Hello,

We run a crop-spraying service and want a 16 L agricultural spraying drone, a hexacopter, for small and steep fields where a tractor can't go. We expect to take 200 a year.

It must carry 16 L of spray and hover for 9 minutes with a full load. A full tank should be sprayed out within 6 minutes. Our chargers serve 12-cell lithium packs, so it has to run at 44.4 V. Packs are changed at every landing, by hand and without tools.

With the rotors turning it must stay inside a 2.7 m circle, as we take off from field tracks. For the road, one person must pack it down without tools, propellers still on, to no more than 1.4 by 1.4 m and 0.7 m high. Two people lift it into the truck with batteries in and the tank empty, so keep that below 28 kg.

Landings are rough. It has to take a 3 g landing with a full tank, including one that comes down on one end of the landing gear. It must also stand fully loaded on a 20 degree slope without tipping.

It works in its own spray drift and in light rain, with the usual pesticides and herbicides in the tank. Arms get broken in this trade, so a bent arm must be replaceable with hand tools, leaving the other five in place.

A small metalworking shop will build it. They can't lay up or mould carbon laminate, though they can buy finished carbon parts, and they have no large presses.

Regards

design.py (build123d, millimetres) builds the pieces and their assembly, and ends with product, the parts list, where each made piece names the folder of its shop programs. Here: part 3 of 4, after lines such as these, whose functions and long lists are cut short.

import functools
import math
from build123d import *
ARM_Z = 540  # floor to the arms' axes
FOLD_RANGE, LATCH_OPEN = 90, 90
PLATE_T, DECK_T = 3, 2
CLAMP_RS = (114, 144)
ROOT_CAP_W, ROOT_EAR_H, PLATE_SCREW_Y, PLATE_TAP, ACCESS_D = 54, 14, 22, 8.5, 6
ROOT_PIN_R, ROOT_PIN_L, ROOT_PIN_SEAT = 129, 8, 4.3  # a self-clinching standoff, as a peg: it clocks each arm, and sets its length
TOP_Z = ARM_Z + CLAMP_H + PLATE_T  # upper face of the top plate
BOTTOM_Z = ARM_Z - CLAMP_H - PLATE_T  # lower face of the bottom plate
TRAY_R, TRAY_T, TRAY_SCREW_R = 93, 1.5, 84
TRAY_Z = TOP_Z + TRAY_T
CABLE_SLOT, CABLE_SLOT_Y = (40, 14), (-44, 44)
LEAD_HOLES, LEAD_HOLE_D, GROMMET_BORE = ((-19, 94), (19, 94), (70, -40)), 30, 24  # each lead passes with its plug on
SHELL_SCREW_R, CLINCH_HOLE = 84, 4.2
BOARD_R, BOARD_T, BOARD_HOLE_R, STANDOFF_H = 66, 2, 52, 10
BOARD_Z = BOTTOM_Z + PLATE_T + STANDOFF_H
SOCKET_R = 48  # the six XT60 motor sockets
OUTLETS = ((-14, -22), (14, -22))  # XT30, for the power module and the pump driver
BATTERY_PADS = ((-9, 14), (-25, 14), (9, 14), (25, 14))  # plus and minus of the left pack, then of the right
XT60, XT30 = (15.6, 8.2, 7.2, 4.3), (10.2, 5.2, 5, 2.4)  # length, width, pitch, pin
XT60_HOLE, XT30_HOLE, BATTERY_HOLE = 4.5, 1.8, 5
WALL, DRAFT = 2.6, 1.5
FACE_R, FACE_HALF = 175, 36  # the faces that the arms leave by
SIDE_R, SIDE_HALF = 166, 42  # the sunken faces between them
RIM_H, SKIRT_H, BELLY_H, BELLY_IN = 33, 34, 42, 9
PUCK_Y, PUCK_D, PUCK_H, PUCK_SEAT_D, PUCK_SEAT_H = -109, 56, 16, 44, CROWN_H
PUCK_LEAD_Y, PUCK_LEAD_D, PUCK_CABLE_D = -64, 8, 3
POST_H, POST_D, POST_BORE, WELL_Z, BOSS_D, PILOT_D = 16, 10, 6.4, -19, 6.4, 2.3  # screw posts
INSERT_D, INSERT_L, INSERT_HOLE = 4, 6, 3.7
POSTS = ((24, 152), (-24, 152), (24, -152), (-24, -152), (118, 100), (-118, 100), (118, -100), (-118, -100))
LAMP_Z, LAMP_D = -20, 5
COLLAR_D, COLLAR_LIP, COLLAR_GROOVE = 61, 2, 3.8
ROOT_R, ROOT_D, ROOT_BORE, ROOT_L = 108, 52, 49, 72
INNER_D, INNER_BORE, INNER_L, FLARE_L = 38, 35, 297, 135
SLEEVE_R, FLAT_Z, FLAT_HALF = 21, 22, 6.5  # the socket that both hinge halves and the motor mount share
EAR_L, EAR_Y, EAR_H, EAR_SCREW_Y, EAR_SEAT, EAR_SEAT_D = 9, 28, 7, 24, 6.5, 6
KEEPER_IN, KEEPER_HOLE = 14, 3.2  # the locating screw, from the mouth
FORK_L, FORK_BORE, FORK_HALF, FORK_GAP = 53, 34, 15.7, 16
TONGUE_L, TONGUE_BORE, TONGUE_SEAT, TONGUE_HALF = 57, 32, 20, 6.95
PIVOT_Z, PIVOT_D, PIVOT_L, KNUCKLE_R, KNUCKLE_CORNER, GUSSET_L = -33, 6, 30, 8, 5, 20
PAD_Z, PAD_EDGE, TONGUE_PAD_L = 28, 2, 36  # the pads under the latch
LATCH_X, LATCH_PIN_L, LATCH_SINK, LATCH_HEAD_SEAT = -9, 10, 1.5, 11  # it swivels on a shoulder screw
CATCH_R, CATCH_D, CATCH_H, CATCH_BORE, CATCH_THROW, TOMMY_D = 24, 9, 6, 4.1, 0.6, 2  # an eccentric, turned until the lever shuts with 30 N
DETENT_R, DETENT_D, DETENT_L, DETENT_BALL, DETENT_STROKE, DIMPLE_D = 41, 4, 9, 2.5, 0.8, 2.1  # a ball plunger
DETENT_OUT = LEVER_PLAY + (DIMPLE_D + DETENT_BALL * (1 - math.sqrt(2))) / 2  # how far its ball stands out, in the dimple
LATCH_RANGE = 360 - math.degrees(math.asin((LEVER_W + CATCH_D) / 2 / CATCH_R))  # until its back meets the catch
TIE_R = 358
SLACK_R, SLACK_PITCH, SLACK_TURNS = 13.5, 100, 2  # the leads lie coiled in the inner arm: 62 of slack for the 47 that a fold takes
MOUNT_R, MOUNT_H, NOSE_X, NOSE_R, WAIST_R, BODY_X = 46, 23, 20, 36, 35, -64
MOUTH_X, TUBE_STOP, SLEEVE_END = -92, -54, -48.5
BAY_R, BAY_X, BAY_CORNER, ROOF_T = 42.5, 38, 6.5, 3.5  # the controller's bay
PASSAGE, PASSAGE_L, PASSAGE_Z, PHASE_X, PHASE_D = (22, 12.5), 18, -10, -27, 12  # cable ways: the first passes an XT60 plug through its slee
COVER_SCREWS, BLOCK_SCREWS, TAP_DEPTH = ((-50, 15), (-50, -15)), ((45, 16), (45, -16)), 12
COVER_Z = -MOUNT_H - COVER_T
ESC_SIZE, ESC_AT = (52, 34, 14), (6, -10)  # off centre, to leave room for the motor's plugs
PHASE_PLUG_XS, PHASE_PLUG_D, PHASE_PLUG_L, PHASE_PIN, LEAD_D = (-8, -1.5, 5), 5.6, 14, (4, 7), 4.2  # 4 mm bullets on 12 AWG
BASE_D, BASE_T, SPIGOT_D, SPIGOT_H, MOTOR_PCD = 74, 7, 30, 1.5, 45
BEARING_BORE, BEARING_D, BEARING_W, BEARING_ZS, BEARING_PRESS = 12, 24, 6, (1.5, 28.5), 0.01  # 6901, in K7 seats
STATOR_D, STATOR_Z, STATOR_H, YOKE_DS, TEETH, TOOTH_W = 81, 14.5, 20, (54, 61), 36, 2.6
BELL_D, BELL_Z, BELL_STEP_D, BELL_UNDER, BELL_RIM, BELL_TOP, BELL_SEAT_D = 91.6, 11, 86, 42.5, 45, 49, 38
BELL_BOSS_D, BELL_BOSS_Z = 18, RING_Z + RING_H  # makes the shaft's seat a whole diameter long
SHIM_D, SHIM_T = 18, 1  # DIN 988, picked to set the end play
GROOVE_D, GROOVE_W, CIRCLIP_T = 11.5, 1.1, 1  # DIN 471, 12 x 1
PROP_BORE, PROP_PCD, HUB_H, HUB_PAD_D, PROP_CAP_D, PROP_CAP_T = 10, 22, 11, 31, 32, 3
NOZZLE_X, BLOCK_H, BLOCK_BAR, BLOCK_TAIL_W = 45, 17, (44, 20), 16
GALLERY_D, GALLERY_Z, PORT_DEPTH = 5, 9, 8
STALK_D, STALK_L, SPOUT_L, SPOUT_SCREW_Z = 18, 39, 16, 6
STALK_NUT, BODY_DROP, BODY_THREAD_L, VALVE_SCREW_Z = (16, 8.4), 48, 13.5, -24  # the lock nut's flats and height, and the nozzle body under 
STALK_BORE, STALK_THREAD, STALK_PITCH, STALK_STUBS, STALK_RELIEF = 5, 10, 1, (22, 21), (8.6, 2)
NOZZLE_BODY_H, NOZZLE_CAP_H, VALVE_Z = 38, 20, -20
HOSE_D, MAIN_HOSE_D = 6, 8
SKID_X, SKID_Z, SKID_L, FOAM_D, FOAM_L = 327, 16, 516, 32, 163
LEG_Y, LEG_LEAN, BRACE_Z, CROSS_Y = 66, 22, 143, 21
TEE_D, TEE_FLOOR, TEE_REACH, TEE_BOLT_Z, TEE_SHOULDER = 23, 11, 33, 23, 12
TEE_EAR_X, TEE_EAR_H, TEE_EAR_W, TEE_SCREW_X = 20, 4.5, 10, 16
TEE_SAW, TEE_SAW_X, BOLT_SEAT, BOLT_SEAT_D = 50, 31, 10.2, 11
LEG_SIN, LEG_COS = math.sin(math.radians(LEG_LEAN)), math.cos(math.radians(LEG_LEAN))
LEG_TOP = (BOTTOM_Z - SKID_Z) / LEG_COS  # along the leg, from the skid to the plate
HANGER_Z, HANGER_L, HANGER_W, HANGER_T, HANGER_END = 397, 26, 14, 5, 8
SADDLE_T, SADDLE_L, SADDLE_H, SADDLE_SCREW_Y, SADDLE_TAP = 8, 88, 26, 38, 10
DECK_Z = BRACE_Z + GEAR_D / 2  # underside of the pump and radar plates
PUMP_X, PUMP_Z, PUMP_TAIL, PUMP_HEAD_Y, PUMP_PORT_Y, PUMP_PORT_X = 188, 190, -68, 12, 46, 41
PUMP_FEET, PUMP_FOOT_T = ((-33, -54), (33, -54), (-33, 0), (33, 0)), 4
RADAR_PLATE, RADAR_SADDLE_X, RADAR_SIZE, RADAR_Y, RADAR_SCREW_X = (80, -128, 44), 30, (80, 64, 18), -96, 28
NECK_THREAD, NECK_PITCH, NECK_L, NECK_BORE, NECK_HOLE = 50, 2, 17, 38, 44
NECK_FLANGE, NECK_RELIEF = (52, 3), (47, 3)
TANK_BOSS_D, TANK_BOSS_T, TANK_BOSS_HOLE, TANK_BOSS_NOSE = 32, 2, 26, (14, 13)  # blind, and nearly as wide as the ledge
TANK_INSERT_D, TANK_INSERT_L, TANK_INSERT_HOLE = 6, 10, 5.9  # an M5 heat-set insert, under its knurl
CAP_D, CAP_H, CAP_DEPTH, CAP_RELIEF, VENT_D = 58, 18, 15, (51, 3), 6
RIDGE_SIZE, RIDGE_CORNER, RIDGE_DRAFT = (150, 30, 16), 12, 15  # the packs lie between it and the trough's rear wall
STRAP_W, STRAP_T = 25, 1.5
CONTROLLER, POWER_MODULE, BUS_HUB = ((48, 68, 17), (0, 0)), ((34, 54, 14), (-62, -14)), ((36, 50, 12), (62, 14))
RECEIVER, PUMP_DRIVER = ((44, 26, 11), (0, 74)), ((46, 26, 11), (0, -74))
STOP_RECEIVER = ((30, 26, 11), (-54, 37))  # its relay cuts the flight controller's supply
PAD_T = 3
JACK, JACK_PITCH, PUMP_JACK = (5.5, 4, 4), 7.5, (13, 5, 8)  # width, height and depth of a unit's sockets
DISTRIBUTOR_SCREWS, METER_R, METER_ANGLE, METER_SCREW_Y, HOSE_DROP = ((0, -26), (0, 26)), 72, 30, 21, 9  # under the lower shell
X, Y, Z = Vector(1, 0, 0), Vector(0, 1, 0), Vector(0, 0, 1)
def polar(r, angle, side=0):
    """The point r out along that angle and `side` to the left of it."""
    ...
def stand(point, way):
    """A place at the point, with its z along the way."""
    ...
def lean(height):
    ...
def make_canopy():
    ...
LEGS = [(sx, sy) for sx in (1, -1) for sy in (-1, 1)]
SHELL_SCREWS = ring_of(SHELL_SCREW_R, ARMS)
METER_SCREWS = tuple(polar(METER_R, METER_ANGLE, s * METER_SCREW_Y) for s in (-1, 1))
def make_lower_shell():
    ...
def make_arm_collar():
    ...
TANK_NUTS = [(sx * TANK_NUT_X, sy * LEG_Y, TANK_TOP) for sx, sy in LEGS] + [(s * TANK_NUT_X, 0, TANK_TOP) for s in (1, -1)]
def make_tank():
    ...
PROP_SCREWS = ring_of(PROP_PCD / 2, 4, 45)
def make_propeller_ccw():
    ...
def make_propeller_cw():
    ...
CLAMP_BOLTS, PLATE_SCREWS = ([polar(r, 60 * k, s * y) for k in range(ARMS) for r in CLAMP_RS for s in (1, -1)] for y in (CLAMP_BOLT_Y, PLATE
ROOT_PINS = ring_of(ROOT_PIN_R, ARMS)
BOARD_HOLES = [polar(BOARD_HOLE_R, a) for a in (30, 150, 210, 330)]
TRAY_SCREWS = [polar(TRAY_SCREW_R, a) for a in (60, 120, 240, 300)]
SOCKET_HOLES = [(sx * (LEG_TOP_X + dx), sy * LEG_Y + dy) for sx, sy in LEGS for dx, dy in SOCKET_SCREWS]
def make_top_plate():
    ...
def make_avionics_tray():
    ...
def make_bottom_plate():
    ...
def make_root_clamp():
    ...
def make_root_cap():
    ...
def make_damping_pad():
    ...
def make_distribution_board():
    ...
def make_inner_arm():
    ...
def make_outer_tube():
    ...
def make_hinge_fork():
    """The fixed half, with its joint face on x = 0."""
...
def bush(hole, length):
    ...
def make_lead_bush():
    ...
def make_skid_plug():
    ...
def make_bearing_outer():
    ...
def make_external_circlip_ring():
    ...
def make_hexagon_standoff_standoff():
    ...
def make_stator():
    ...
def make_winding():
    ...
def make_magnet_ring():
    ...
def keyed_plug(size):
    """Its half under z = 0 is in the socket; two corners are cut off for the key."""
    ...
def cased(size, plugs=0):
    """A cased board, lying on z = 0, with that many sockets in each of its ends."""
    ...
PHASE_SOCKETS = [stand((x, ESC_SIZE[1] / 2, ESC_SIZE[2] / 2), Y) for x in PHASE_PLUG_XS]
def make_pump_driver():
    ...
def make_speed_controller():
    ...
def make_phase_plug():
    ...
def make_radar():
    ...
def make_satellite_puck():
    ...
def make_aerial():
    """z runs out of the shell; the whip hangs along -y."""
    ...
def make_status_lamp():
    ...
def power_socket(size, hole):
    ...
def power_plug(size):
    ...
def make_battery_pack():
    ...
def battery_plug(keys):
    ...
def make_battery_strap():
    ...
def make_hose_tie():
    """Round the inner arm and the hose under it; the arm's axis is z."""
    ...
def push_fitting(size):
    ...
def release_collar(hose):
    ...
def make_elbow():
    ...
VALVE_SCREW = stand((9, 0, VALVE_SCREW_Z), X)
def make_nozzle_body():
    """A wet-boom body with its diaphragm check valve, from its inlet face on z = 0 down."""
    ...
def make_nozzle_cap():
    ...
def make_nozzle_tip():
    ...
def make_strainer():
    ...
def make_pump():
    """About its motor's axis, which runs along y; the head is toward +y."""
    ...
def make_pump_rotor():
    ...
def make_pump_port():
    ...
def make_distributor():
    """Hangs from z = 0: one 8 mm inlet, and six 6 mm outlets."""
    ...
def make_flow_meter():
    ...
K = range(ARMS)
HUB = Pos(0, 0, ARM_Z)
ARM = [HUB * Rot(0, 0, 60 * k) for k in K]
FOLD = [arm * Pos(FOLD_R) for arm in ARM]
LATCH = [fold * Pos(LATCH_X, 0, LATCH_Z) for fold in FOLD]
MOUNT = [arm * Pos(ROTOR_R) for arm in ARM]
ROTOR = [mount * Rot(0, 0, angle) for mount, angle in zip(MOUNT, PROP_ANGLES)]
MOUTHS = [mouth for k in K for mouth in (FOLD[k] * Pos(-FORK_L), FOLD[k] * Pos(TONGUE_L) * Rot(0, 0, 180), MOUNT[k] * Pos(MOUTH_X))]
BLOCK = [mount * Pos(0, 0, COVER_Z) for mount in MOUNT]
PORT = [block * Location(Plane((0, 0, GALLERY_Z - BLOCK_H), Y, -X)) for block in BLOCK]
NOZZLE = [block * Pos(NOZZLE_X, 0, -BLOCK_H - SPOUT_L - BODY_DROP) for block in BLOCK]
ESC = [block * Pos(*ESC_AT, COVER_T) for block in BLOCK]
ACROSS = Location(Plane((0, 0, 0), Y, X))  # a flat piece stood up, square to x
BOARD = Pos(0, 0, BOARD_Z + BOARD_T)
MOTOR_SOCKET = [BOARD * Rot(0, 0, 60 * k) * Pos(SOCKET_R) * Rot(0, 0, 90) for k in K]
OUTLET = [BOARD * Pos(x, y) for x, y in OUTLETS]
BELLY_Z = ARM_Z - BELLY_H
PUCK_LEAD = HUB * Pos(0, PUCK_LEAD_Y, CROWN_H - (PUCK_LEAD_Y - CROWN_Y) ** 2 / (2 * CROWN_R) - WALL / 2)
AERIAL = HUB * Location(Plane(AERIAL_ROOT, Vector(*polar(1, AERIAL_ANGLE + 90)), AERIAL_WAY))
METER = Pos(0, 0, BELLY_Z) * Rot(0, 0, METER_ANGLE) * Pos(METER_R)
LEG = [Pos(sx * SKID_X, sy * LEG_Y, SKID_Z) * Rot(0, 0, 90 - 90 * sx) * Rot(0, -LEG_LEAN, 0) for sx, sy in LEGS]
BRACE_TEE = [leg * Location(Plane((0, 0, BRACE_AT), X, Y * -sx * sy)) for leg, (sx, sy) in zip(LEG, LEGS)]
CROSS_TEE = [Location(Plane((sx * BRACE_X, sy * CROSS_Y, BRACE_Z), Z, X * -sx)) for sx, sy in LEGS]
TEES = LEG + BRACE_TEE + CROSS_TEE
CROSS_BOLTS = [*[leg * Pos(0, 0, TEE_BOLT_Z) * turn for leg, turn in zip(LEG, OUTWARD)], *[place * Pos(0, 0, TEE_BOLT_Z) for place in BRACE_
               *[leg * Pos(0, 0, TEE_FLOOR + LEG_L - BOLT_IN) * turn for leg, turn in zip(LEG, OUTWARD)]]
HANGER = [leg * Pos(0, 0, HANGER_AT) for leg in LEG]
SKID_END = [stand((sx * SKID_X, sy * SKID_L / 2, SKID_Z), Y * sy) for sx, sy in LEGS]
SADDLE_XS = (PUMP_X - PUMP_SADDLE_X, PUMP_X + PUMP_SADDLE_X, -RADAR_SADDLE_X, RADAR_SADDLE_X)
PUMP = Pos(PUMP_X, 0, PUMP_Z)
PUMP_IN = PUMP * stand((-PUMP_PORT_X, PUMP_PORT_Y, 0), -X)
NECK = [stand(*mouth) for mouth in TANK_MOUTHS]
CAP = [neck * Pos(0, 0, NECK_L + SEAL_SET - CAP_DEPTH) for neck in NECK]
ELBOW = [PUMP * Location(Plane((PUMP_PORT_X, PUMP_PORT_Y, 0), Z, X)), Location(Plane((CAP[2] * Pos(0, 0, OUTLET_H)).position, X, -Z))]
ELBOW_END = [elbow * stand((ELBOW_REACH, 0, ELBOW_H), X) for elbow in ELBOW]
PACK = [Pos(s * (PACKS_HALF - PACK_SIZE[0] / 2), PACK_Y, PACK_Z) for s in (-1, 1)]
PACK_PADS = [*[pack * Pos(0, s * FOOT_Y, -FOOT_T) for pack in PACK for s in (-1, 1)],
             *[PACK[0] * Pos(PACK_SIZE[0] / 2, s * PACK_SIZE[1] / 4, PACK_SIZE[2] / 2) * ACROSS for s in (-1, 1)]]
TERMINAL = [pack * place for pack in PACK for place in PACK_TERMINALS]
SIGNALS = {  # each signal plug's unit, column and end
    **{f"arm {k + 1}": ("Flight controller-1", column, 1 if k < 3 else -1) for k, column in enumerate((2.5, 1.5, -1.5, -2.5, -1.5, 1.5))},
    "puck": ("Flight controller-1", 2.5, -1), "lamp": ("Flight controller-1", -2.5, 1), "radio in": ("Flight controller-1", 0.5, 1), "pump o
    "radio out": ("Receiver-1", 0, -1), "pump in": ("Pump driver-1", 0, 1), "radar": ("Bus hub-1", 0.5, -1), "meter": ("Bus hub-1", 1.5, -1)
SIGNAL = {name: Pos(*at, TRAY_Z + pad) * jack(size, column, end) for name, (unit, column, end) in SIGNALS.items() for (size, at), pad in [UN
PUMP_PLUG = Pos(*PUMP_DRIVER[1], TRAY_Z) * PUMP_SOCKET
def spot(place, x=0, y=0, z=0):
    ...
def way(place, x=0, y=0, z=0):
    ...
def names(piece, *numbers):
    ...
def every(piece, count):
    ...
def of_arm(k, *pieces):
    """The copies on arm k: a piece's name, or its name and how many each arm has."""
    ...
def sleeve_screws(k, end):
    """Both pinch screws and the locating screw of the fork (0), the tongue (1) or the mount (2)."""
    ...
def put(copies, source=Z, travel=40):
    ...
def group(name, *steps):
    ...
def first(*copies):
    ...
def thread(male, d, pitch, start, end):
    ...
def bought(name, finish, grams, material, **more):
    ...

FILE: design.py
def made(name, material, finish, **more):
    return {name: {"folder": name.lower().replace(" ", "_"), "material": material, "finish": finish, **more}}


def cable(d, finish, *stations):
    """Stations: body, place, point and direction in that place."""
    return {"d": d, "finish": finish, "through": [[body, spot(place, *point), way(place, *heading)] for body, place, point, heading in stations]}


def arm_cables(k):
    arm, fold, mount, limb, out = ARM[k], FOLD[k], MOUNT[k], f"arm {k + 1}", (1, 0, 0)
    plug_top, esc_end, esc_mid = BOARD_Z + BOARD_T + SOCKET_H + PLUG_H - ARM_Z, ESC_AT[0] - ESC_SIZE[0] / 2, ESC_SIZE[2] / 2 - MOUNT_H
    slack = lambda start: [("frame", arm, (ROOT_R + 20 + SLACK_PITCH * i / 4, *polar(SLACK_R, start + 90 * i)), (SLACK_PITCH / math.tau, *polar(SLACK_R, start + 90 * i + 90)))
                           for i in range(4 * SLACK_TURNS + 1)]
    inside = lambda y, z, end_z: [*slack(90 - 25 * y), ("frame", fold, (-FORK_L + 10, y, z - 2), out), (limb, fold, (TONGUE_L, y, z - 2), out), (limb, mount, (TUBE_STOP - 6, y, PASSAGE_Z + z), out),
                                  (limb, mount, (-BAY_R, y, PASSAGE_Z + z), out), (limb, mount, (esc_end, y + ESC_AT[1], end_z), out)]
    leads = [cable(LEAD_D, colour, ("frame", arm, (SOCKET_R, s * XT60[2] / 2, plug_top), (0, 0, 1)), ("frame", arm, (SOCKET_R + 17, s * 3, plug_top + 17), out), *inside(s * 2.4, -1.8, esc_mid))
             for s, colour in ((1, "red rubber"), (-1, "black rubber"))]
    _, column, end = SIGNALS[limb]
    signal = cable(2.2, "white rubber", ("frame", SIGNAL[limb], (0, 0, JACK[2]), (0, 0, 1)), ("frame", WORLD, (0.8 * column * JACK_PITCH, end * (CABLE_SLOT_Y[1] + 2), TRAY_Z - 1), (0, 0, -1)),
                   ("frame", arm, (SOCKET_R + 22, 14 * (1 if k in (0, 1, 3, 4) else -1), 14), (1, 0, 0)), *inside(0, 2.6, esc_mid + 4.5))
    plug_y = ESC_AT[1] + ESC_SIZE[1] / 2 + PHASE_PLUG_L
    phases = [cable(LEAD_D, "black rubber", (limb, ESC[k] * socket, (0, 0, PHASE_PLUG_L), (0, 0, 1)), (limb, mount, ((ESC_AT[0] + x + PHASE_X + dx) / 2, plug_y + reach, z), (-1, 0, 0)),
                    (limb, mount, (PHASE_X + dx, 15 + dy / 2, z), (0, -1, 0)), (limb, mount, (PHASE_X + dx, dy, -ROOF_T), (0, 0, 1)), (limb, mount, (PHASE_X + dx, dy, BASE_T - 1), (0, 0, 1)),
                    (limb, mount, (-YOKE_DS[1] / 2 - 1, 1.5 * dy + dx, STATOR_Z - 2.5), (-0.8, 0, 1)))
              for socket, x, reach, z, (dx, dy) in zip(PHASE_SOCKETS, PHASE_PLUG_XS, (10, 13, 16), (-20, -16, -20), ((2.15, -1.25), (0, 2.5), (-2.15, -1.25)))]
    low, port = -BELLY_H - HOSE_DROP, COVER_Z - BLOCK_H + GALLERY_Z
    hose = cable(HOSE_D, "clear", ("frame", arm, (DISTRIBUTOR_R - 8, 0, low), out), ("frame", arm, (FACE_R - 15, 0, low), out), ("frame", arm, (TIE_R, 0, -(INNER_D + HOSE_D) / 2), out),
                 ("frame", fold, (-20, 0, -48), (1, 0, -0.4)), (limb, fold, (70, 0, -53), (1, 0, 0.05)), (limb, mount, (-110, 0, port - 3), (1, 0, 0.05)), (limb, mount, (-8, 0, port), out))
    return [*leads, signal, *phases, hose]

def body_cables():
    at = lambda point, heading, place=WORLD: ("frame", place, point, heading)
    up, down, ahead, astern, left, right = (0, 0, 1), (0, 0, -1), (0, 1, 0), (0, -1, 0), (-1, 0, 0), (1, 0, 0)
    deck, low, pad = TRAY_Z + 7, BELLY_Z - HOSE_DROP, BOARD_Z + BOARD_T
    plug, (hx, hy), slot, fc = pad + SOCKET_H + PLUG_H, LEAD_HOLES[2], CABLE_SLOT_Y[0], CONTROLLER[0]
    plugged = lambda name, heading, x=0: at((x, 0, JACK[2]), heading, SIGNAL[name])
    mains = []
    for i, ((px, py), terminal) in enumerate(zip(BATTERY_PADS, TERMINAL)):  # each minus lead runs over its plus lead, and ahead of it through the grommets
        (x, y), s, end = LEAD_HOLES[i // 2], i % 2 - 0.5, terminal.position
        mains += [cable(MAIN_LEAD_D, ("red rubber", "black rubber")[i % 2], at((px, py, pad + 3.8), (-s * px / 25 - px / 50, 1, 0.2)), at((math.copysign(8, px), 46, pad + 12 + 9 * s), (0, 1, 0.2)),
                        at((0.7 * x, y - 24, pad + 15 + 9 * s), (x / 60, 1, 0)), at((x, y + 9 * s, BOTTOM_Z + 5), down), at((x, y + 9 * s, BELLY_Z - 3), down),
                        at((0.8 * x + 0.2 * end.X, y + 32, BELLY_Z - 29 + 9 * s), ((end.X - x) / 60, 1, 0)), at((0.1 * x + 0.9 * end.X, end.Y + BULLET_L + 40, end.Z + 22), down),
                        at((0, 0, BULLET_L), down, terminal), at((0, 0, BULLET_CUP), down, terminal))]
    (px, py), (bx, by), (_, ry), (_, dy), (sx, sy) = POWER_MODULE[1], BUS_HUB[1], RECEIVER[1], PUMP_DRIVER[1], STOP_RECEIVER[1]
    below = lambda dx, dy: [at((hx + dx, hy + dy, BOTTOM_Z + 6), down), at((hx + dx, hy + dy, BELLY_Z - 3), down)]
    leg = lambda z, y: at((SKID_X - (z - SKID_Z) * LEG_SIN / LEG_COS + 6, y, z), (LEG_SIN, 0, -LEG_COS))
    return [*mains,
            cable(3.5, "black rubber", at((*OUTLETS[0], plug), up), at((-16, slot, TRAY_Z - 1), (-0.2, -0.3, 1)), at((px + 14, py - 48, deck + 5), left), at((px - 8, py - POWER_MODULE[0][1] / 2, deck), ahead)),
            cable(3.5, "black rubber", at((*OUTLETS[1], plug), up), at((16, slot, TRAY_Z - 1), (0, -0.6, 1)), at((14, dy + PUMP_DRIVER[0][1] / 2, deck - 1), astern)),
            cable(3, "black rubber", at((sx, py + POWER_MODULE[0][1] / 2, deck), ahead), at((sx, sy - STOP_RECEIVER[0][1] / 2, deck - 1), ahead)),
            cable(3, "black rubber", at((sx + STOP_RECEIVER[0][0] / 2, sy - 7, deck - 1), right), at((-fc[0] / 2, sy - 13, deck + 3), right)),
            cable(3, "black rubber", at((fc[0] / 2, by, deck + 3), right), at((bx - BUS_HUB[0][0] / 2, by, deck), right)),
            *[cable(1.4, colour, plugged("radio in", up, -x), plugged("radio out", down, x)) for x, colour in ((-1.5, "black rubber"), (0, "red rubber"), (1.5, "white rubber"))],
            cable(2.2, "white rubber", plugged("pump out", up), plugged("pump in", down)),
            cable(PUCK_CABLE_D, "black rubber", at((0, PUCK_Y + PUCK_D / 2 + 7, ARM_Z + PUCK_SEAT_H + 9), ahead), at((0, 0, 2), down, PUCK_LEAD), at((0, 0, -3), down, PUCK_LEAD),
                  at((18, -80, deck + 10), (1, -0.6, 0)), at((58, -66, deck + 9), ahead), at((36, -54, deck + 9), left), plugged("puck", down)),
            cable(2, "black rubber", at((RECEIVER[0][0] / 2, ry, deck - 1), right), at((88, 70, deck - 6), (1, 0, -0.8)), at((0, 0, -8), up, AERIAL)),
            *[cable(1.4, colour, plugged("lamp", up, -x), at((x - 8, ry, deck + 8), ahead), at((x, 112, TOP_Z + 2), (0, 1, -0.6)), at((x, SIDE_R - 11, ARM_Z + LAMP_Z), ahead))
              for x, colour in ((-1, "red rubber"), (1, "black rubber"))],
            cable(4.5, "black rubber", at((0, 0, PUMP_JACK[2]), up, PUMP_PLUG), at((96, -58, TOP_Z + 1), (0.3, 0.1, -1)), *below(4, 0), at((128, -46, BELLY_Z - 42), (1, 0, -0.6)), leg(HANGER_Z + 10, -47), leg(300, -50),
                  at((PUMP_X + 20, -40, PUMP_Z + 17), (-0.6, 0, -1))),
            cable(3, "black rubber", plugged("radar", up), at((93, -50, TOP_Z + 1), (0.3, -0.2, -1)), *below(-1, 4), at((128, -41, BELLY_Z - 44), (1, 0, -0.6)), leg(HANGER_Z + 10, -42), leg(300, -44),
                  leg(PUMP_Z + 10, -48), at((PUMP_X + 64, -40, BRACE_Z - 2), (-0.2, 0, -1)), at((PUMP_X + 40, -34, BRACE_Z - 23), left), at((PUMP_X - 60, -34, BRACE_Z - 23), left), at((75, -38, BRACE_Z - 3), (-1, -0.3, 0)),
                  at((RADAR_SIZE[0] / 2, RADAR_Y + 20, DECK_Z - 9), left)),
            cable(2.2, "black rubber", plugged("meter", up), at((97, -45, TOP_Z + 1), (0.3, -0.2, -1)), *below(-4, -2), at((70, -5, low - 14), ahead), at((0, 0, -2 * HOSE_DROP - 2), up, METER)),
            cable(MAIN_HOSE_D, "clear", at((0, 0, -10), up, ELBOW_END[1]), at((0, 0, 8), down, PUMP_IN)),
            cable(MAIN_HOSE_D, "clear", at((0, 0, -10), up, ELBOW_END[0]), at((219, 49, 290), (-LEG_SIN, 0, LEG_COS)), at((178, 48, HANGER_Z), (-LEG_SIN, 0, LEG_COS)), at((148, 45, 455), (-0.7, 0.05, 1)),
                  at((METER_HALF + 14, 0, -HOSE_DROP - 2), left, METER), at((METER_HALF - 8, 0, -HOSE_DROP), left, METER)),
            cable(MAIN_HOSE_D, "clear", at((8 - METER_HALF, 0, -HOSE_DROP), left, METER), at((DISTRIBUTOR_R - 8 - METER_R, 0, -HOSE_DROP), left, METER))]


def arm_root_steps(k):
    out = way(ARM[k], x=1)
    clamps = [step for i in (2 * k, 2 * k + 1) for step in (put(f"Root clamp-{i + 1}"), put(names("Plate screw", 2 * i + 1, 2 * i + 2), -Z))]
    return [*clamps, group(f"root {k + 1}", first(*of_arm(k, "Inner arm")), put(of_arm(k, "Arm collar"), -Vector(out), 80)), put(f"@root {k + 1}", Z, 70),
            put(of_arm(k, ("Root cap", 2))), put(of_arm(k, ("Root bolt", 4)))]


def motor_steps(k):
    """The shaft enters the upper bearing against a tube anvil in the open hub; the lower bearing follows, pressed on both rings at once, with the base's flange and the shaft's pilot backed."""
    one, pair = lambda name: of_arm(k, name), lambda i: names("Bearing outer", 2 * k + i) + names("Bearing inner", 2 * k + i)
    return group(f"motor {k + 1}", first(*one("Motor base")), put(pair(2)), put(of_arm(k, "Stator", "Winding")),
                 group(f"bell {k + 1}", first(*one("Motor bell")), put(one("Magnet ring"), -Z), put(one("Motor shaft"), Z, 60)), put(one("Motor shim")), put(f"@bell {k + 1}", Z, 60),
                 put(pair(1), -Z), put(one("Circlip"), -Z, 15))


def arm_steps(k):
    one, out, side = lambda name: of_arm(k, name), Vector(way(ARM[k], x=1)), Vector(way(ARM[k], y=1))
    nozzle = group(f"nozzle {k + 1}", first(*one("Nozzle block")), put(of_arm(k, "Hose fitting", "Hose collar"), -out), put(one("Nozzle stalk"), -Z), put(one("Stalk nut"), -Z), put(one("Nozzle body"), -Z),
                   put(of_arm(k, "Spout screw", "Valve screw"), out, 12),
                   group(f"tip {k + 1}", first(*one("Nozzle cap")), put(one("Nozzle tip"))), put(f"@tip {k + 1}", -Z))
    limb = group(f"arm {k + 1}", first(*one("Motor mount")), motor_steps(k), put(f"@motor {k + 1}"), put(of_arm(k, ("Motor screw", 4)), -Z),
                 put(one("Phase bush"), -Z), put(one("Lead bush"), -out, 60),
                 group(f"cover {k + 1}", first(*one("Mount cover")), put(one("Speed controller")), put(of_arm(k, ("Phase plug", 3)), side, 12)), put(f"@cover {k + 1}", -Z), put(of_arm(k, ("Cover screw", 2)), -Z),
                 nozzle, put(f"@nozzle {k + 1}", -Z), put(of_arm(k, ("Block washer", 2)), -Z), put(of_arm(k, ("Block screw", 2)), -Z),
                 put(one("Outer tube"), -out, 50), put(sleeve_screws(k, 2)), put(one("Hinge tongue"), -out, 50), put(sleeve_screws(k, 1)), put(one("Catch pin")), put(one("Catch screw")),
                 put(f"Pivot bush-{2 * k + 1}", side, 12), put(f"Pivot bush-{2 * k + 2}", -side, 12))
    latch = group(f"latch {k + 1}", first(*one("Latch")), put(of_arm(k, "Detent plunger", "Detent ball"), Z, 16))
    return [put(one("Hinge fork"), out, 50), put(sleeve_screws(k, 0)), limb, put(f"@arm {k + 1}", out), put(one("Pivot bolt"), side, 50),
            put(one("Pivot nut washer"), -side), put(one("Pivot nut"), -side), latch, put(f"@latch {k + 1}"), put(one("Latch pin"))]


def cross_bolt_steps(i):
    return [put(f"Cross bolt-{i + 1}", way(CROSS_BOLTS[i], y=1)), put(f"Cross nut-{i + 1}", way(CROSS_BOLTS[i], y=-1), 8)]


def pinch_step(i):
    return put(f"Tee screw-{i + 1}", way(TEES[i], z=1), 12)


def deck_steps():
    """The frame between the legs, with pump and radar."""
    bars = [group(f"bar {j + 1}", first(f"Cross tube-{j + 1}"), *[step for i in (8 + j, 10 + j) for step in (put(f"Tee-{i + 1}", way(TEES[i], z=-1)), *cross_bolt_steps(i))]) for j in (0, 1)]
    steps = [bars[0], first("@bar 1"), put(every("Brace", 2), Y, 130), bars[1], put("@bar 2", Y, 70), *[pinch_step(i) for i in range(8, 12)]]
    for i in range(len(LEGS)):
        steps += [put(f"Tee-{i + 5}", way(BRACE_TEE[i], z=-1)), *cross_bolt_steps(i + 4)]
    for i in range(len(SADDLE_XS)):
        steps += [group(f"saddle {i + 1}", first(f"Saddle-{i + 1}"), put(names("Saddle liner", 2 * i + 1, 2 * i + 2))), put(f"@saddle {i + 1}", -Z)]
    pump = group("pump", first("Pump-1", "Pump rotor-1"), put("Pump port-1", X), put("Pump port-2", -X), put(["Inlet fitting-1", "Main collar-3"], -X), put(["Elbow-1", "Main collar-1"], X, 12))
    return group("deck", *steps, put(["Pump plate-1", "Radar plate-1"]), put(every("Saddle screw", 8)), pump, put("@pump"), put(every("Pump bolt", 4)),
                 put(every("Pump nut", 4), -Z), put("Radar-1", -Z), put(every("Radar screw", 2)))


def tank_steps():
    """Strap and clamps are screwed on at the bench, where a straight driver reaches them."""
    fillers = [step for i in (1, 2) for step in (group(f"filler {i}", first(f"Filler cap-{i}"), put(f"Cap seal-{i}", -Z), put(f"Vent valve-{i}")), put(f"@filler {i}"))]
    outlet = group("outlet", first("Outlet cap-1"), put("Cap seal-3"), put("Strainer-1"), put(["Elbow-2", "Main collar-2"], -Z))
    return group("tank", first("Tank-1"), put(names("Tank neck", 1, 2)), put("Tank neck-3", -Z), put(every("Tank boss", 6)), put(every("Tank insert", 6)),
                 put("Battery strap-1", Z, 80), put(every("Strap screw", 2)), put(every("Tank clamp", 4)), put(every("Tank screw", 4)), *fillers, outlet, put("@outlet", -Z))


def gear_steps():
    """Tank and deck slide up the right legs; the left legs are then pushed up through both."""
    down = [way(leg, z=-1) for leg in LEG]
    steps = [put(names("Leg", 1, 2), down[0]), *cross_bolt_steps(12), *cross_bolt_steps(13), tank_steps(), put("@tank", down[0], 460), deck_steps(), put("@deck", down[0], 180),
             put(names("Leg", 3, 4), down[2], 520), *cross_bolt_steps(14), *cross_bolt_steps(15)]
    for i, leg in enumerate(LEG):
        steps += [put(f"Tee screw-{i + 13}", way(leg, y=1), 12), pinch_step(i + 4), put(f"Tee-{i + 1}", down[i]), *cross_bolt_steps(i)]
    steps += [put(every("Skid", 2), Y, 400), *[pinch_step(i) for i in range(len(LEGS))]]
    for sy, ends in ((-1, (1, 3)), (1, (2, 4))):
        steps += [put(names("Skid sleeve", *ends), Y * sy, 180), put(names("Skid plug", *ends), Y * sy)]
    return steps


def pack_steps(i):
    flank = [put(names("Pack pad", 5, 6), X)] if i == 1 else []
    return [group(f"pack {i}", first(f"Battery pack-{i}"), put(names("Pack pad", 2 * i - 1, 2 * i), -Z), *flank), {"put": [f"@pack {i}"], "path": [[0, 0, RIDGE_SIZE[2] + 1], [0, 340, 0]]}]


def arm_joints(k):
    pivot, square = spot(FOLD[k], z=PIVOT_Z), way(ARM[k], y=1)
    return [{"name": f"latch {k + 1}", "type": "hinge", "on": "frame", "moves": f"latch {k + 1}", "at": spot(LATCH[k]), "axis": [0, 0, 1], "range": [0, round(LATCH_RANGE, 1)],
             "holds_by": of_arm(k, "Detent ball", "Hinge tongue")},
            {"name": f"detent {k + 1}", "type": "slide", "on": f"latch {k + 1}", "moves": f"detent {k + 1}", "at": spot(LATCH[k], DETENT_R), "axis": [0, 0, 1],
             "range": [round(DETENT_OUT - DETENT_STROKE, 3), round(DETENT_OUT, 3)]},
            {"name": f"fold {k + 1}", "type": "hinge", "on": "frame", "moves": f"arm {k + 1}", "at": pivot, "axis": square, "range": [0, FOLD_RANGE], "after": {f"latch {k + 1}": LATCH_OPEN},
             "holds_by": of_arm(k, "Latch", "Catch pin")},
            {"name": f"rotor {k + 1}", "type": "hinge", "on": f"arm {k + 1}", "moves": f"rotor {k + 1}", "at": spot(MOUNT[k], z=STATOR_Z + STATOR_H / 2), "axis": [0, 0, 1]}]


def arm_joins(k):
    pair = lambda a, b, how: [*of_arm(k, a, b), how]
    return [pair("Inner arm", "Hinge fork", "clamp"), pair("Outer tube", "Hinge tongue", "clamp"), pair("Outer tube", "Motor mount", "clamp"),
            pair("Hose tie", "Inner arm", "tie"), [*of_arm(k, "Root pin"), "Bottom plate-1", "press"],  # the pin is drawn without its clinched head
            *[[copy, *of_arm(k, "Hinge tongue"), "press"] for copy in of_arm(k, ("Pivot bush", 2))],
            pair("Stator", "Motor base", "glue"), pair("Magnet ring", "Motor bell", "glue"), pair("Motor shaft", "Motor bell", "press"), pair("Speed controller", "Mount cover", "glue"),
            pair("Lead bush", "Motor mount", "press"), pair("Phase bush", "Motor base", "press"),
            pair("Nozzle cap", "Nozzle body", "press"),  # a quarter-turn bayonet
            pair("Motor plug", "Motor socket", "press"),  # held by its sprung contacts
            *[[copy, *of_arm(k, "Speed controller"), "press"] for copy in of_arm(k, ("Phase plug", 3))],
            [*of_arm(k, "Motor socket"), "Distribution board-1", "solder"],
            *[[copy, *of_arm(k, "Inner arm"), "clamp"] for copy in of_arm(k, ("Root clamp", 2), ("Root cap", 2))],
            *[[copy, *of_arm(k, "Motor base"), "press"] for copy in of_arm(k, ("Bearing outer", 2))],
            *[[copy, *of_arm(k, "Motor shaft"), "press"] for copy in of_arm(k, ("Bearing inner", 2))]]  # a push fit, between shim and circlip


def gear_joins(i):
    side = i // 2 + 1
    return [[f"Tee-{i + 1}", f"Skid-{side}", "clamp"], [f"Tee-{i + 5}", f"Leg-{i + 1}", "clamp"], [f"Tee-{i + 9}", f"Brace-{side}", "clamp"], [f"Tank clamp-{i + 1}", f"Leg-{i + 1}", "clamp"],
            [f"Skid sleeve-{i + 1}", f"Skid-{side}", "glue"], [f"Skid plug-{i + 1}", f"Skid-{side}", "press"]]


WORLD = Location()
ALUMINIUM, CARBON, BLACK = "aluminium 6061-T6", "#2b2b2d anodised", "#141414 anodised"
AVIONICS = ["Power module-1", "Bus hub-1", "Receiver-1", "Stop receiver-1", "Pump driver-1"]

if __name__ == "__main__":
    clamp, root_cap, inner_arm, collar, fork, tongue, latch = make_root_clamp(), make_root_cap(), make_inner_arm(), make_arm_collar(), make_hinge_fork(), make_hinge_tongue(), make_latch()
    tube, mount, cover, block, stalk = make_outer_tube(), make_motor_mount(), make_mount_cover(), make_nozzle_block(), make_nozzle_stalk()
    base, bell, shaft, stator, winding, magnets, circlip = make_motor_base(), make_motor_bell(), make_motor_shaft(), make_stator(), make_winding(), make_magnet_ring(), make_external_circlip_ring()
    outer_ring, inner_ring, prop_ccw, prop_cw, prop_cap = make_bearing_outer(), ring(BEARING_BORE, 15.8, BEARING_W), make_propeller_ccw(), make_propeller_cw(), make_propeller_cap()
    tee, leg, brace, cross_tube, skid, foam, skid_plug = make_tee(), make_leg(), make_brace(), make_cross_tube(), make_skid(), make_skid_sleeve(), make_skid_plug()
    leg_socket, hanger, saddle, liner, filler_cap, seal, tank_boss = make_leg_socket(), make_tank_clamp(), make_saddle(), make_saddle_liner(), make_filler_cap(), make_cap_seal(), make_tank_boss()
    nozzle_body, nozzle_cap, nozzle_tip, fitting, elbow, tie = make_nozzle_body(), make_nozzle_cap(), make_nozzle_tip(), push_fitting(FITTING_6), make_elbow(), make_hose_tie()
    hose_collar, main_collar, pump_port, lead_grommet, pack = release_collar(HOSE_D), release_collar(MAIN_HOSE_D), make_pump_port(), grommet(LEAD_HOLE_D, GROMMET_BORE), make_battery_pack()
    plus_plug, minus_plug, phase_plug, signal_plug = battery_plug(PLUS_KEYS), battery_plug(MINUS_KEYS), make_phase_plug(), keyed_plug(JACK)
    xt60_socket, xt60_plug, xt30_socket, xt30_plug, esc = power_socket(XT60, XT60_HOLE), power_plug(XT60), power_socket(XT30, XT30_HOLE), power_plug(XT30), make_speed_controller()
    m3x6, m3x8, m3x10, m3x12, m3x20, m3x30, m3x40, m4x10, m4x12, m4x25 = (screw(*size) for size in ((3, 6), (3, 8), (3, 10), (3, 12), (3, 20), (3, 30), (3, 40), (4, 10), (4, 12), (4, 25)))
    button_3x4, button_3x5, button_3x8, button_3x16, button_3x25 = (screw(3, length, BUTTON_HEADS) for length in (4, 5, 8, 16, 25))
    button_4x16, button_5x10, button_5x12 = (screw(*size, BUTTON_HEADS) for size in ((4, 16), (5, 10), (5, 12)))
    tapping_9, nut_3, nut_4, nut_5, clinch, standoff = tapping_screw(9.5), locknut(3), locknut(4), locknut(5), make_clinch_nut(), make_hexagon_standoff_standoff()
    pack_pad, neck, slot_grommet, lead_bush, phase_bush = make_pack_pad(), make_tank_neck(), make_slot_grommet(), make_lead_bush(), bush(PHASE_D, ROOF_T + BASE_T)
    pivot_bolt, pivot_bush, steel_washer, latch_pin, catch_pin = shoulder_screw(PIVOT_L), make_pivot_bush(), ring(5.3, 10, 1), shoulder_screw(LATCH_PIN_L), make_catch_pin()
    plunger, ball, root_pin, stalk_nut, tank_insert = make_detent_plunger(), make_detent_ball(), ring(3, CLINCH_HOLE, ROOT_PIN_L), hexagon(*STALK_NUT, STALK_THREAD), heat_insert(5, TANK_INSERT_D, TANK_INSERT_L)
    insert, shim, washer_3, vent = heat_insert(3, INSERT_D, INSERT_L), ring(BEARING_BORE + 0.1, SHIM_D, SHIM_T), ring(3.2, 7, 0.5), make_vent_valve()
    assembly = Compound(children=[
        Pos(0, 0, BOTTOM_Z) * make_bottom_plate(),  # Bottom plate-1
        Pos(0, 0, TOP_Z - PLATE_T) * make_top_plate(),  # Top plate-1
        *[arm * Pos(r) * Rot(180, 0, 0) * ACROSS * clamp for arm in ARM for r in CLAMP_RS],  # Root clamp
        *[arm * Pos(r) * ACROSS * root_cap for arm in ARM for r in CLAMP_RS],  # Root cap
        *[Pos(x, y, ARM_Z + ROOT_EAR_H) * m4x25 for x, y in CLAMP_BOLTS],  # Root bolt
        *[stand((x, y, z), Z * s) * m4x10 for z, s in ((BOTTOM_Z, -1), (TOP_Z, 1)) for x, y in PLATE_SCREWS],  # Plate screw
        *[Pos(x, y, BOTTOM_Z) * root_pin for x, y in ROOT_PINS],  # Root pin
        *[Pos(x, y, BOTTOM_Z + PLATE_T) * clinch for x, y in SHELL_SCREWS],  # Clinch nut
        *[stand((x, y, TOP_Z - PLATE_T), -Z) * clinch for x, y in TRAY_SCREWS],  # Tray nut
        *[Pos(x, y, BOTTOM_Z + PLATE_T) * standoff for x, y in BOARD_HOLES],  # Standoff
        *[stand((x, y, BOTTOM_Z), -Z) * m3x8 for x, y in BOARD_HOLES],  # Standoff screw
        *[BOARD * Pos(x, y) * m3x6 for x, y in BOARD_HOLES],  # Board screw
        Pos(0, 0, BOARD_Z) * make_distribution_board(),  # Distribution board-1
        *[place * xt60_socket for place in MOTOR_SOCKET],  # Motor socket
        *[place * Pos(0, 0, SOCKET_H) * xt60_plug for place in MOTOR_SOCKET],  # Motor plug
        *[place * xt30_socket for place in OUTLET],  # Outlet socket
        *[place * Pos(0, 0, SOCKET_H) * xt30_plug for place in OUTLET],  # Outlet plug
        *[Pos(x, y, z) * lead_grommet for z in (BOTTOM_Z + PLATE_T / 2, BELLY_Z + WALL / 2) for x, y in LEAD_HOLES],  # Grommet
        Pos(0, 0, TOP_Z) * make_avionics_tray(),  # Avionics tray-1
        *[Pos(x, y, TRAY_Z) * button_3x8 for x, y in TRAY_SCREWS],  # Tray screw
        *[Pos(0, y, TOP_Z + TRAY_T / 2) * slot_grommet for y in CABLE_SLOT_Y],  # Slot grommet
        Pos(0, 0, TRAY_Z) * make_damping_pad(),  # Damping pad-1
        Pos(*CONTROLLER[1], TRAY_Z + PAD_T) * cased(CONTROLLER[0], 6),  # Flight controller-1
        Pos(*POWER_MODULE[1], TRAY_Z) * cased(POWER_MODULE[0], 1),  # Power module-1
        Pos(*BUS_HUB[1], TRAY_Z) * cased(BUS_HUB[0], 4),  # Bus hub-1
        Pos(*RECEIVER[1], TRAY_Z) * cased(RECEIVER[0], 5),  # Receiver-1
        Pos(*STOP_RECEIVER[1], TRAY_Z) * cased(STOP_RECEIVER[0]),  # Stop receiver-1
        Pos(*PUMP_DRIVER[1], TRAY_Z) * make_pump_driver(),  # Pump driver-1
        *[place * signal_plug for place in SIGNAL.values()],  # Signal plug
        PUMP_PLUG * keyed_plug(PUMP_JACK),  # Pump plug-1
        HUB * make_canopy(),  # Canopy-1
        HUB * make_lower_shell(),  # Lower shell-1
        *[stand((x, y, ARM_Z + WELL_Z), -Z) * m3x40 for x, y in POSTS],  # Canopy screw
        *[HUB * stand((x, y, POST_H), -Z) * insert for x, y in POSTS],  # Canopy insert
        PUCK_LEAD * grommet(PUCK_LEAD_D, PUCK_CABLE_D),  # Puck grommet-1
        *[stand((x, y, BELLY_Z), -Z) * button_3x16 for x, y in SHELL_SCREWS],  # Shell screw
        HUB * Pos(0, PUCK_Y, PUCK_SEAT_H) * make_satellite_puck(),  # Satellite puck-1
        AERIAL * make_aerial(),  # Aerial-1
        AERIAL * Pos(0, 0, -WALL - 2) * hexagon(8, 2, 6.35),  # Aerial nut-1
        HUB * stand((0, SIDE_R - WALL - lean(-LAMP_Z) - 0.1, LAMP_Z), Y) * make_status_lamp(),  # Status lamp-1
        Pos(0, 0, BELLY_Z) * make_distributor(),  # Distributor-1
        METER * make_flow_meter(),  # Flow meter-1
        *[stand((x, y, BELLY_Z - 2), -Z) * tapping_9 for x, y in DISTRIBUTOR_SCREWS + METER_SCREWS],  # Belly screw
        *[arm * Pos(ROOT_R) * inner_arm for arm in ARM],  # Inner arm
        *[arm * stand((FACE_R - COLLAR_GROOVE / 2 + 0.1, 0, 0), X) * collar for arm in ARM],  # Arm collar
        *[arm * Pos(TIE_R) * ACROSS * tie for arm in ARM],  # Hose tie
        *[fold * fork for fold in FOLD],  # Hinge fork
        *[fold * Rot(0, 0, 180) * tongue for fold in FOLD],  # Hinge tongue
        *[mouth * Pos(EAR_L / 2, s * EAR_SCREW_Y, EAR_SEAT) * m3x12 for mouth in MOUTHS for s in (1, -1)],  # Pinch screw
        *[mouth * Pos(KEEPER_IN, 0, FLAT_Z) * m3x6 for mouth in MOUTHS],  # Locating screw
        *[fold * stand((0, FORK_HALF - PIVOT_L, PIVOT_Z), Y) * pivot_bolt for fold in FOLD],  # Pivot bolt
        *[fold * stand((0, s * TONGUE_HALF, PIVOT_Z), Y * s) * pivot_bush for fold in FOLD for s in (1, -1)],  # Pivot bush
        *[fold * stand((0, -FORK_HALF, PIVOT_Z), -Y) * steel_washer for fold in FOLD],  # Pivot nut washer
        *[fold * stand((0, -FORK_HALF - 1, PIVOT_Z), -Y) * nut_5 for fold in FOLD],  # Pivot nut
        *[place * latch for place in LATCH],  # Latch
        *[fold * Pos(LATCH_X, 0, PAD_Z - LATCH_SINK) * latch_pin for fold in FOLD],  # Latch pin
        *[place * Pos(DETENT_R) * plunger for place in LATCH],  # Detent plunger
        *[place * Pos(DETENT_R, 0, DETENT_BALL / 2 - DETENT_OUT) * ball for place in LATCH],  # Detent ball
        *[fold * Pos(LATCH_X + CATCH_R, 0, PAD_Z) * catch_pin for fold in FOLD],  # Catch pin
        *[fold * Pos(LATCH_X + CATCH_R, CATCH_THROW, PAD_Z + CATCH_H) * button_4x16 for fold in FOLD],  # Catch screw
        *[fold * Pos(TONGUE_SEAT) * tube for fold in FOLD],  # Outer tube
        *[place * mount for place in MOUNT],  # Motor mount
        *[place * Pos(TUBE_STOP + 0.5, 0, PASSAGE_Z) * ACROSS * lead_bush for place in MOUNT],  # Lead bush
        *[place * Pos(PHASE_X, 0, -ROOF_T) * phase_bush for place in MOUNT],  # Phase bush
        *[place * cover for place in BLOCK],  # Mount cover
        *[place * stand((x, y, 0), -Z) * button_3x8 for place in BLOCK for x, y in COVER_SCREWS],  # Cover screw
        *[place * esc for place in ESC],  # Speed controller
        *[place * socket * phase_plug for place in ESC for socket in PHASE_SOCKETS],  # Phase plug
        *[place * base for place in MOUNT],  # Motor base
        *[place * stand((x, y, -ROOF_T), -Z) * m4x10 for place in MOUNT for x, y in MOTOR_SCREWS],  # Motor screw
        *[place * stator for place in MOUNT],  # Stator
        *[place * winding for place in MOUNT],  # Winding
        *[place * Pos(0, 0, z) * outer_ring for place in MOUNT for z in BEARING_ZS],  # Bearing outer
        *[place * Pos(0, 0, z) * inner_ring for place in ROTOR for z in BEARING_ZS],  # Bearing inner
        *[place * shaft for place in ROTOR],  # Motor shaft
        *[place * Pos(0, 0, BEARING_ZS[0] - CIRCLIP_T) * circlip for place in ROTOR],  # Circlip
        *[place * Pos(0, 0, BELL_BOSS_Z - SHIM_T) * shim for place in ROTOR],  # Motor shim
        *[place * bell for place in ROTOR],  # Motor bell
        *[place * magnets for place in ROTOR],  # Magnet ring
        *[place * Pos(0, 0, BELL_TOP) * prop_ccw for place in ROTOR[::2]],  # Propeller CCW
        *[place * Pos(0, 0, BELL_TOP) * prop_cw for place in ROTOR[1::2]],  # Propeller CW
        *[place * Pos(0, 0, BELL_TOP + HUB_H) * prop_cap for place in ROTOR],  # Propeller cap
        *[place * Pos(x, y, BELL_TOP + HUB_H + PROP_CAP_T) * m3x20 for place in ROTOR for x, y in PROP_SCREWS],  # Propeller screw
        *[place * block for place in BLOCK],  # Nozzle block
        *[place * stand((x, y, -BLOCK_H), -Z) * washer_3 for place in BLOCK for x, y in BLOCK_SCREWS],  # Block washer
        *[place * stand((x, y, -BLOCK_H - 0.5), -Z) * m3x30 for place in BLOCK for x, y in BLOCK_SCREWS],  # Block screw
        *[place * fitting for place in PORT],  # Hose fitting

        *[place * Pos(0, 0, FITTING_6[-1]) * hose_collar for place in PORT],  # Hose collar
        *[place * Pos(0, 0, BODY_DROP) * stalk for place in NOZZLE],  # Nozzle stalk
        *[place * stand((NOZZLE_X + STALK_THREAD / 2 + 5, 0, -BLOCK_H - SPOUT_SCREW_Z), X) * button_3x5 for place in BLOCK],  # Spout screw
        *[place * stalk_nut for place in NOZZLE],  # Stalk nut
        *[place * nozzle_body for place in NOZZLE],  # Nozzle body
        *[place * VALVE_SCREW * button_3x4 for place in NOZZLE],  # Valve screw
        *[place * Pos(0, 0, 3 - NOZZLE_BODY_H) * nozzle_cap for place in NOZZLE],  # Nozzle cap
        *[NOZZLE[k] * Pos(0, 0, -8 - NOZZLE_BODY_H) * Rot(0, 0, 90 - 60 * k) * nozzle_tip for k in K],  # Nozzle tip
        *[place * Pos(0, 0, TEE_FLOOR) * leg for place in LEG],  # Leg
        *[place * Pos(0, 0, LEG_TOP) * leg_socket for place in LEG],  # Leg socket
        *[Pos(x, y, BOTTOM_Z + PLATE_T) * m4x10 for x, y in SOCKET_HOLES],  # Socket screw
        *[place * tee for place in TEES],  # Tee
        *[place * Pos(0, 0, TEE_FLOOR) * brace for place in BRACE_TEE[::2]],  # Brace
        *[place * Pos(0, 0, TEE_FLOOR) * cross_tube for place in CROSS_TEE[:2]],  # Cross tube
        *[place * Pos(0, 0, -SKID_L) * skid for place in SKID_END[::2]],  # Skid
        *[place * Pos(0, 0, -FOAM_L) * foam for place in SKID_END],  # Skid sleeve
        *[place * skid_plug for place in SKID_END],  # Skid plug
        *[place * hanger for place in HANGER],  # Tank clamp
        *[place * Pos(TEE_SCREW_X, 0, TEE_EAR_H) * m3x10 for place in TEES + [place * Rot(-90, 0, 0) for place in HANGER]],  # Tee screw
        *[place * stand((0, BOLT_SEAT, 0), Y) * button_3x25 for place in CROSS_BOLTS],  # Cross bolt
        *[place * stand((0, -BOLT_SEAT, 0), -Y) * nut_3 for place in CROSS_BOLTS],  # Cross nut
        *[Pos(x, 0, BRACE_Z) * ACROSS * saddle for x in SADDLE_XS],  # Saddle
        *[Pos(x, s * CROSS_Y, BRACE_Z) * ACROSS * liner for x in SADDLE_XS for s in (-1, 1)],  # Saddle liner
        *[Pos(x, s * SADDLE_SCREW_Y, DECK_Z + DECK_T) * m4x10 for x in SADDLE_XS for s in (1, -1)],  # Saddle screw
        Pos(PUMP_X, 0, DECK_Z) * make_pump_plate(),  # Pump plate-1
        Pos(0, 0, DECK_Z) * make_radar_plate(),  # Radar plate-1
        Pos(0, RADAR_Y, DECK_Z) * make_radar(),  # Radar-1
        *[Pos(x, y, DECK_Z + DECK_T) * m3x8 for x, y in RADAR_SCREWS],  # Radar screw
        PUMP * make_pump(),  # Pump-1
        PUMP * stand((0, PUMP_TAIL, 0), Y) * make_pump_rotor(),  # Pump rotor-1
        *[PUMP * stand((s * PUMP_HEAD[0] / 2, PUMP_PORT_Y, 0), X * s) * pump_port for s in (1, -1)],  # Pump port
        *[Pos(PUMP_X + x, y, DECK_Z + DECK_T + PUMP_FOOT_T) * m4x12 for x, y in PUMP_FEET],  # Pump bolt
        *[stand((PUMP_X + x, y, DECK_Z), -Z) * nut_4 for x, y in PUMP_FEET],  # Pump nut
        *[place * elbow for place in ELBOW],  # Elbow
        PUMP_IN * push_fitting(FITTING_8),  # Inlet fitting-1
        *[place * main_collar for place in (*ELBOW_END, PUMP_IN * Pos(0, 0, FITTING_8[-1]))],  # Main collar
        make_tank(),  # Tank-1
        *[Pos(point) * tank_boss for point in TANK_NUTS],  # Tank boss
        *[Pos(point) * Pos(0, 0, TANK_BOSS_T) * tank_insert for point in TANK_NUTS],  # Tank insert
        *[Pos(point) * Pos(0, 0, TANK_BOSS_T + HANGER_T) * button_5x12 for point in TANK_NUTS[:4]],  # Tank screw
        *[Pos(point) * Pos(0, 0, TANK_BOSS_T + STRAP_T) * button_5x10 for point in TANK_NUTS[4:]],  # Strap screw
        *[place * neck for place in NECK],  # Tank neck
        *[place * Pos(0, 0, NECK_L) * seal for place in NECK],  # Cap seal
        *[place * filler_cap for place in CAP[:2]],  # Filler cap
        *[place * Pos(0, 0, CAP_H) * vent for place in CAP[:2]],  # Vent valve
        CAP[2] * make_outlet_cap(),  # Outlet cap-1
        CAP[2] * stand((0, 0, CAP_DEPTH), -Z) * make_strainer(),  # Strainer-1
        *[place * pack_pad for place in PACK_PADS],  # Pack pad
        *[place * pack for place in PACK],  # Battery pack
        *[place * plus_plug for place in TERMINAL[::2]],  # Plus plug
        *[place * minus_plug for place in TERMINAL[1::2]],  # Minus plug
        make_battery_strap(),  # Battery strap-1
    ])

    neck_thread = thread(True, NECK_THREAD, NECK_PITCH, (0, 0, NECK_L), (0, 0, NECK_FLANGE[1] + NECK_RELIEF[1]))
    cap_thread = thread(False, NECK_THREAD, NECK_PITCH, (0, 0, 0), (0, 0, CAP_DEPTH - CAP_RELIEF[1]))
    stator_name, pump_name = "wound outrunner stator 8120, 36 teeth, 100 KV, 48 V, 60 A", "brushless motor 48 V 150 W with three-piston diaphragm pump head, 3.5 L/min, 3.5 bar, IP67"
    fitting_name, elbow_name = "push-in fitting G1/8, 6 mm tube, straight, 10 bar", "push-in fitting G1/4, 8 mm tube, 10 bar"
    plunger_name, shoulder_thread = "ball plunger M4 x 9, slot, stainless, 4 to 9 N", thread(True, 5, 0.8, (0, 0, -2.4), (0, 0, -9.5))
    # Every screw that has no locknut and holds in metal goes in with medium thread locker.
    screws = {"Root bolt": "ISO4762 M4x25", "Plate screw": "ISO4762 M4x10", "Clinch nut": "CLINCH M3", "Board screw": "ISO4762 M3x6", "Canopy screw": "ISO4762 M3x40", "Shell screw": "ISO7380 M3x16",
              "Root pin": "STANDOFF M3x8", "Tray nut": "CLINCH M3", "Tray screw": "ISO7380 M3x8", "Standoff screw": "ISO4762 M3x8", "Block washer": "ISO7089 M3", "Cross nut": "ISO10511 M3",
              "Belly screw": "TAPPING 2.9x9.5", "Pinch screw": "ISO4762 M3x12", "Locating screw": "ISO4762 M3x6", "Pivot nut washer": "ISO7089 M5", "Pivot nut": "ISO7040 M5",
              "Catch screw": "ISO7380 M4x16", "Cover screw": "ISO7380 M3x8", "Motor screw": "ISO4762 M4x10", "Propeller screw": "ISO4762 M3x20",
              "Block screw": "ISO4762 M3x30", "Socket screw": "ISO4762 M4x10", "Tee screw": "ISO4762 M3x10", "Cross bolt": "ISO7380 M3x25", "Saddle screw": "ISO4762 M4x10",
              "Radar screw": "ISO4762 M3x8", "Pump bolt": "ISO4762 M4x12", "Pump nut": "ISO10511 M4", "Tank screw": "ISO7380 M5x12", "Strap screw": "ISO7380 M5x10",
              "Spout screw": "ISO7380 M3x5", "Valve screw": "ISO7380 M3x4", "Stalk nut": "ISO4032 M10x1", "Bearing outer": "BEARING 6901", "Bearing inner": "BEARING 6901"}
    product = {
        "name": "Agricultural spraying hexacopter, 16 L",
        "yearly": 200,
        "pieces": {
            **{k: v for name in ("Bottom plate", "Top plate", "Avionics tray", "Inner arm", "Outer tube", "Brace", "Cross tube", "Pump plate", "Radar plate") for k, v in made(name, ALUMINIUM, CARBON).items()},
            **{k: v for name in ("Root clamp", "Root cap", "Hinge fork", "Hinge tongue", "Latch", "Motor mount", "Mount cover", "Motor base", "Motor bell", "Propeller cap", "Leg socket", "Tank clamp", "Saddle")
               for k, v in made(name, ALUMINIUM, BLACK).items()},
            **made("Leg", "aluminium 7075-T6", CARBON),
            **made("Skid", "aluminium 7075-T6", CARBON),
            **made("Tee", ALUMINIUM, "#b5202e anodised"),
            **made("Canopy", "ASA", "#e3202a plastic"),
            **made("Lower shell", "ASA", "#e3202a plastic"),
            **made("Arm collar", "rubber EPDM", "black rubber"),
            **made("Cap seal", "rubber EPDM", "black rubber"),
            **made("Saddle liner", "rubber EPDM", "black rubber"),
            **made("Damping pad", "foam", "dark grey foam"),
            **made("Pack pad", "foam", "#e6e6e2 foam"),
            **made("Skid sleeve", "foam", "#3a3a3c foam"),
            **made("Catch pin", "stainless steel 303", "stainless steel"),
            **made("Motor shaft", "stainless steel 303", "stainless steel"),
            **made("Distribution board", "FR4", "black plastic"),
            **made("Nozzle block", "acetal (POM)", "black plastic"),
            **made("Nozzle stalk", ALUMINIUM, BLACK, threads=[thread(True, STALK_THREAD, STALK_PITCH, (0, 0, z), (0, 0, z + stub)) for z, stub in ((0, STALK_STUBS[0]), (-STALK_L, -STALK_STUBS[1]))]),
            **made("Tank", "HDPE", "#f1f1ec plastic"),
            **made("Tank neck", "HDPE", "#f1f1ec plastic", threads=[neck_thread]),
            **made("Tank boss", "HDPE", "#f1f1ec plastic"),
            **made("Filler cap", "HDPE", "#f1f1ec plastic", threads=[cap_thread]),
            **made("Outlet cap", "HDPE", "#f1f1ec plastic", threads=[cap_thread]),
            **{name: {"bought": size, "finish": "stainless steel"} for name, size in screws.items()},
            "Canopy insert": {"bought": "INSERT M3x6", "finish": "brass"},
            "Tank insert": {"bought": "INSERT M5x10", "finish": "brass"},
            **{f"Propeller {hand}": bought(f"carbon fibre propeller 30 x 10.5 inch, {hand}, balanced, 10 mm bore, four M3 on 22, 4,500 rpm", "#3b3836 plastic", 180, "carbon fibre") for hand in ("CCW", "CW")},
            "Motor shim": bought("shim ring 12 x 18 x 1, stainless, DIN 988", "stainless steel", 1.1, "stainless steel"),
            "Vent valve": bought("duckbill vent valve for a 6 mm hole, silicone", "#f1f1ec rubber", 0.3, "silicone", flexible=True),
            "Puck grommet": bought("slit rubber grommet for an 8 mm hole, 8 x 3, 3 mm panel", "black rubber", 0.4, "rubber", flexible=True),
            "Standoff": bought("hexagon standoff M3 x 10, female-female, 5.5 across flats, brass", "brass", 1.8, "brass", threads=[thread(False, 3, 0.5, (0, 0, z), (0, 0, STANDOFF_H / 2)) for z in (0, STANDOFF_H)]),
            "Pivot bolt": bought("shoulder screw 6 x 30, M5, ISO 7379, hardened 17-4 PH stainless", "stainless steel", 10.4, "stainless steel", threads=[shoulder_thread]),
            "Pivot bush": bought("flanged plain bush 6 x 8 x 6, flange 12, plastic", "dark grey plastic", 0.28, "filled pa6 with solid lubricant"),
            "Latch pin": bought("shoulder screw 6 x 10, M5, ISO 7379, hardened 17-4 PH stainless", "stainless steel", 5.9, "stainless steel", threads=[shoulder_thread]),
            "Detent plunger": bought(plunger_name, "stainless steel", 0.67, "stainless steel", threads=[thread(True, DETENT_D, 0.7, (0, 0, DETENT_L), (0, 0, 0))]),
            "Detent ball": bought(plunger_name, "stainless steel", 0.06, "stainless steel"),
            "Circlip": bought("shaft circlip DIN 471 12 x 1, groove 11.5 x 1.1", "blackened spring steel", 0.5, "spring steel", flexible=True),
            "Grommet": bought("rubber grommet for a 30 mm hole, 30 x 24, 3 mm panel", "black rubber", 2.4, "rubber", flexible=True),
            "Slot grommet": bought("oval rubber grommet for a 40 x 14 slot, 1.5 mm panel", "black rubber", 1.2, "rubber", flexible=True),
            "Lead bush": bought("silicone sleeve 17 x 19, 11 long, pressed oval", "black rubber", 0.7, "silicone", flexible=True),
            "Phase bush": bought("silicone sleeve 10 x 12, 10 long", "black rubber", 0.4, "silicone", flexible=True),
            "Skid plug": bought("finned end plug for round tube 18", "black plastic", 1.2, "LDPE", flexible=True),
            "Hose tie": bought("cable tie 3.6 x 200, nylon", "black plastic", 0.7, "nylon", flexible=True),
            "Stator": bought(stator_name, "dark grey paint", 195, "electrical steel"),
            "Winding": bought(stator_name, "copper", 105, "copper"),
            "Magnet ring": bought("outrunner rotor ring 88.6 x 22 with 42 N42SH neodymium magnets, for the 8120 motor", "nickel", 129, "steel"),
            "Speed controller": bought("potted brushless speed controller, field oriented, 14S 80 A, with current limit and 4 mm bullet terminals", "black plastic", 85, "epoxy"),
            "Phase plug": bought("4 mm bullet plug with sleeve, 70 A", "black plastic", 1.5, "brass"),
            "Signal plug": bought("keyed signal plug, 4 ways, 1.25 mm pitch, 1 A", "white plastic", 0.2, "nylon"),
            "Pump plug": bought("keyed three-pole motor plug MR30, 15 A", "yellow plastic", 1.2, "nylon"),
            "Motor socket": bought("XT60 board socket, 60 A", "yellow plastic", 3.5, "nylon"),
            "Motor plug": bought("XT60 cable plug, 60 A", "yellow plastic", 3.5, "nylon"),
            "Outlet socket": bought("XT30 board socket, 30 A", "yellow plastic", 1, "nylon"),
            "Outlet plug": bought("XT30 cable plug, 30 A", "yellow plastic", 1, "nylon"),
            "Flight controller": bought("crop-spraying flight controller with inertial unit and barometer, 5 V 3 W", "#1c1c1e paint", 85, "aluminium"),
            "Power module": bought("power module 6-14S to 5 V 3 A, with voltage sensing", "black plastic", 40, "ABS"),
            "Bus hub": bought("CAN bus hub, 8 ports, 5 V", "black plastic", 28, "ABS"),
            "Receiver": bought("radio receiver 2.4 GHz, 12 channels, 3 km, 5 V", "black plastic", 16, "ABS"),
            "Stop receiver": bought("radio stop receiver on its own link, aerial inside, latching relay 5 V 5 A, with guarded hand-held transmitter", "red plastic", 14, "ABS"),
            "Pump driver": bought("brushless pump driver 14S 10 A", "black plastic", 26, "ABS"),
            "Satellite puck": bought("GNSS receiver with compass, CAN, 5 V", "#2a2a2c plastic", 45, "ABS"),
            "Radar": bought("terrain radar 24 GHz, CAN, 5 V 2 W, IP67", "black plastic", 90, "ABS", threads=[thread(False, 3, 0.5, (x, 0, 0), (x, 0, -8)) for x, _ in RADAR_SCREWS]),
            "Aerial": bought("elbow whip aerial 2.4 GHz with SMA bulkhead", "black plastic", 18, "TPE", threads=[thread(True, 6.35, 0.706, (0, 0, 0), (0, 0, -8))]),
            "Aerial nut": bought("SMA panel nut 1/4-36", "brass", 0.4, "brass", threads=[thread(False, 6.35, 0.706, (0, 0, 0), (0, 0, 2))]),
            "Status lamp": bought("status lamp 5 mm, 5 V, with lead", "clear", 1, "PC"),
            "Battery pack": bought("lithium polymer pack 12S 44.4 V 11 Ah 25C, with its own protection board, thermistor, 200 A fuse and two keyed 8 mm terminals", "#e9e9e6 plastic", 3000, "PVC"),
            "Plus plug": bought("shrouded anti-spark 8 mm bullet plug, 200 A, keyed for plus, red", "red plastic", 14, "nylon"),
            "Minus plug": bought("shrouded 8 mm bullet plug, 200 A, keyed for minus, black", "black plastic", 14, "nylon"),
            "Battery strap": bought("webbing strap 25 mm with cam buckle and two eyelets", "black fabric", 28, "fabric", flexible=True),
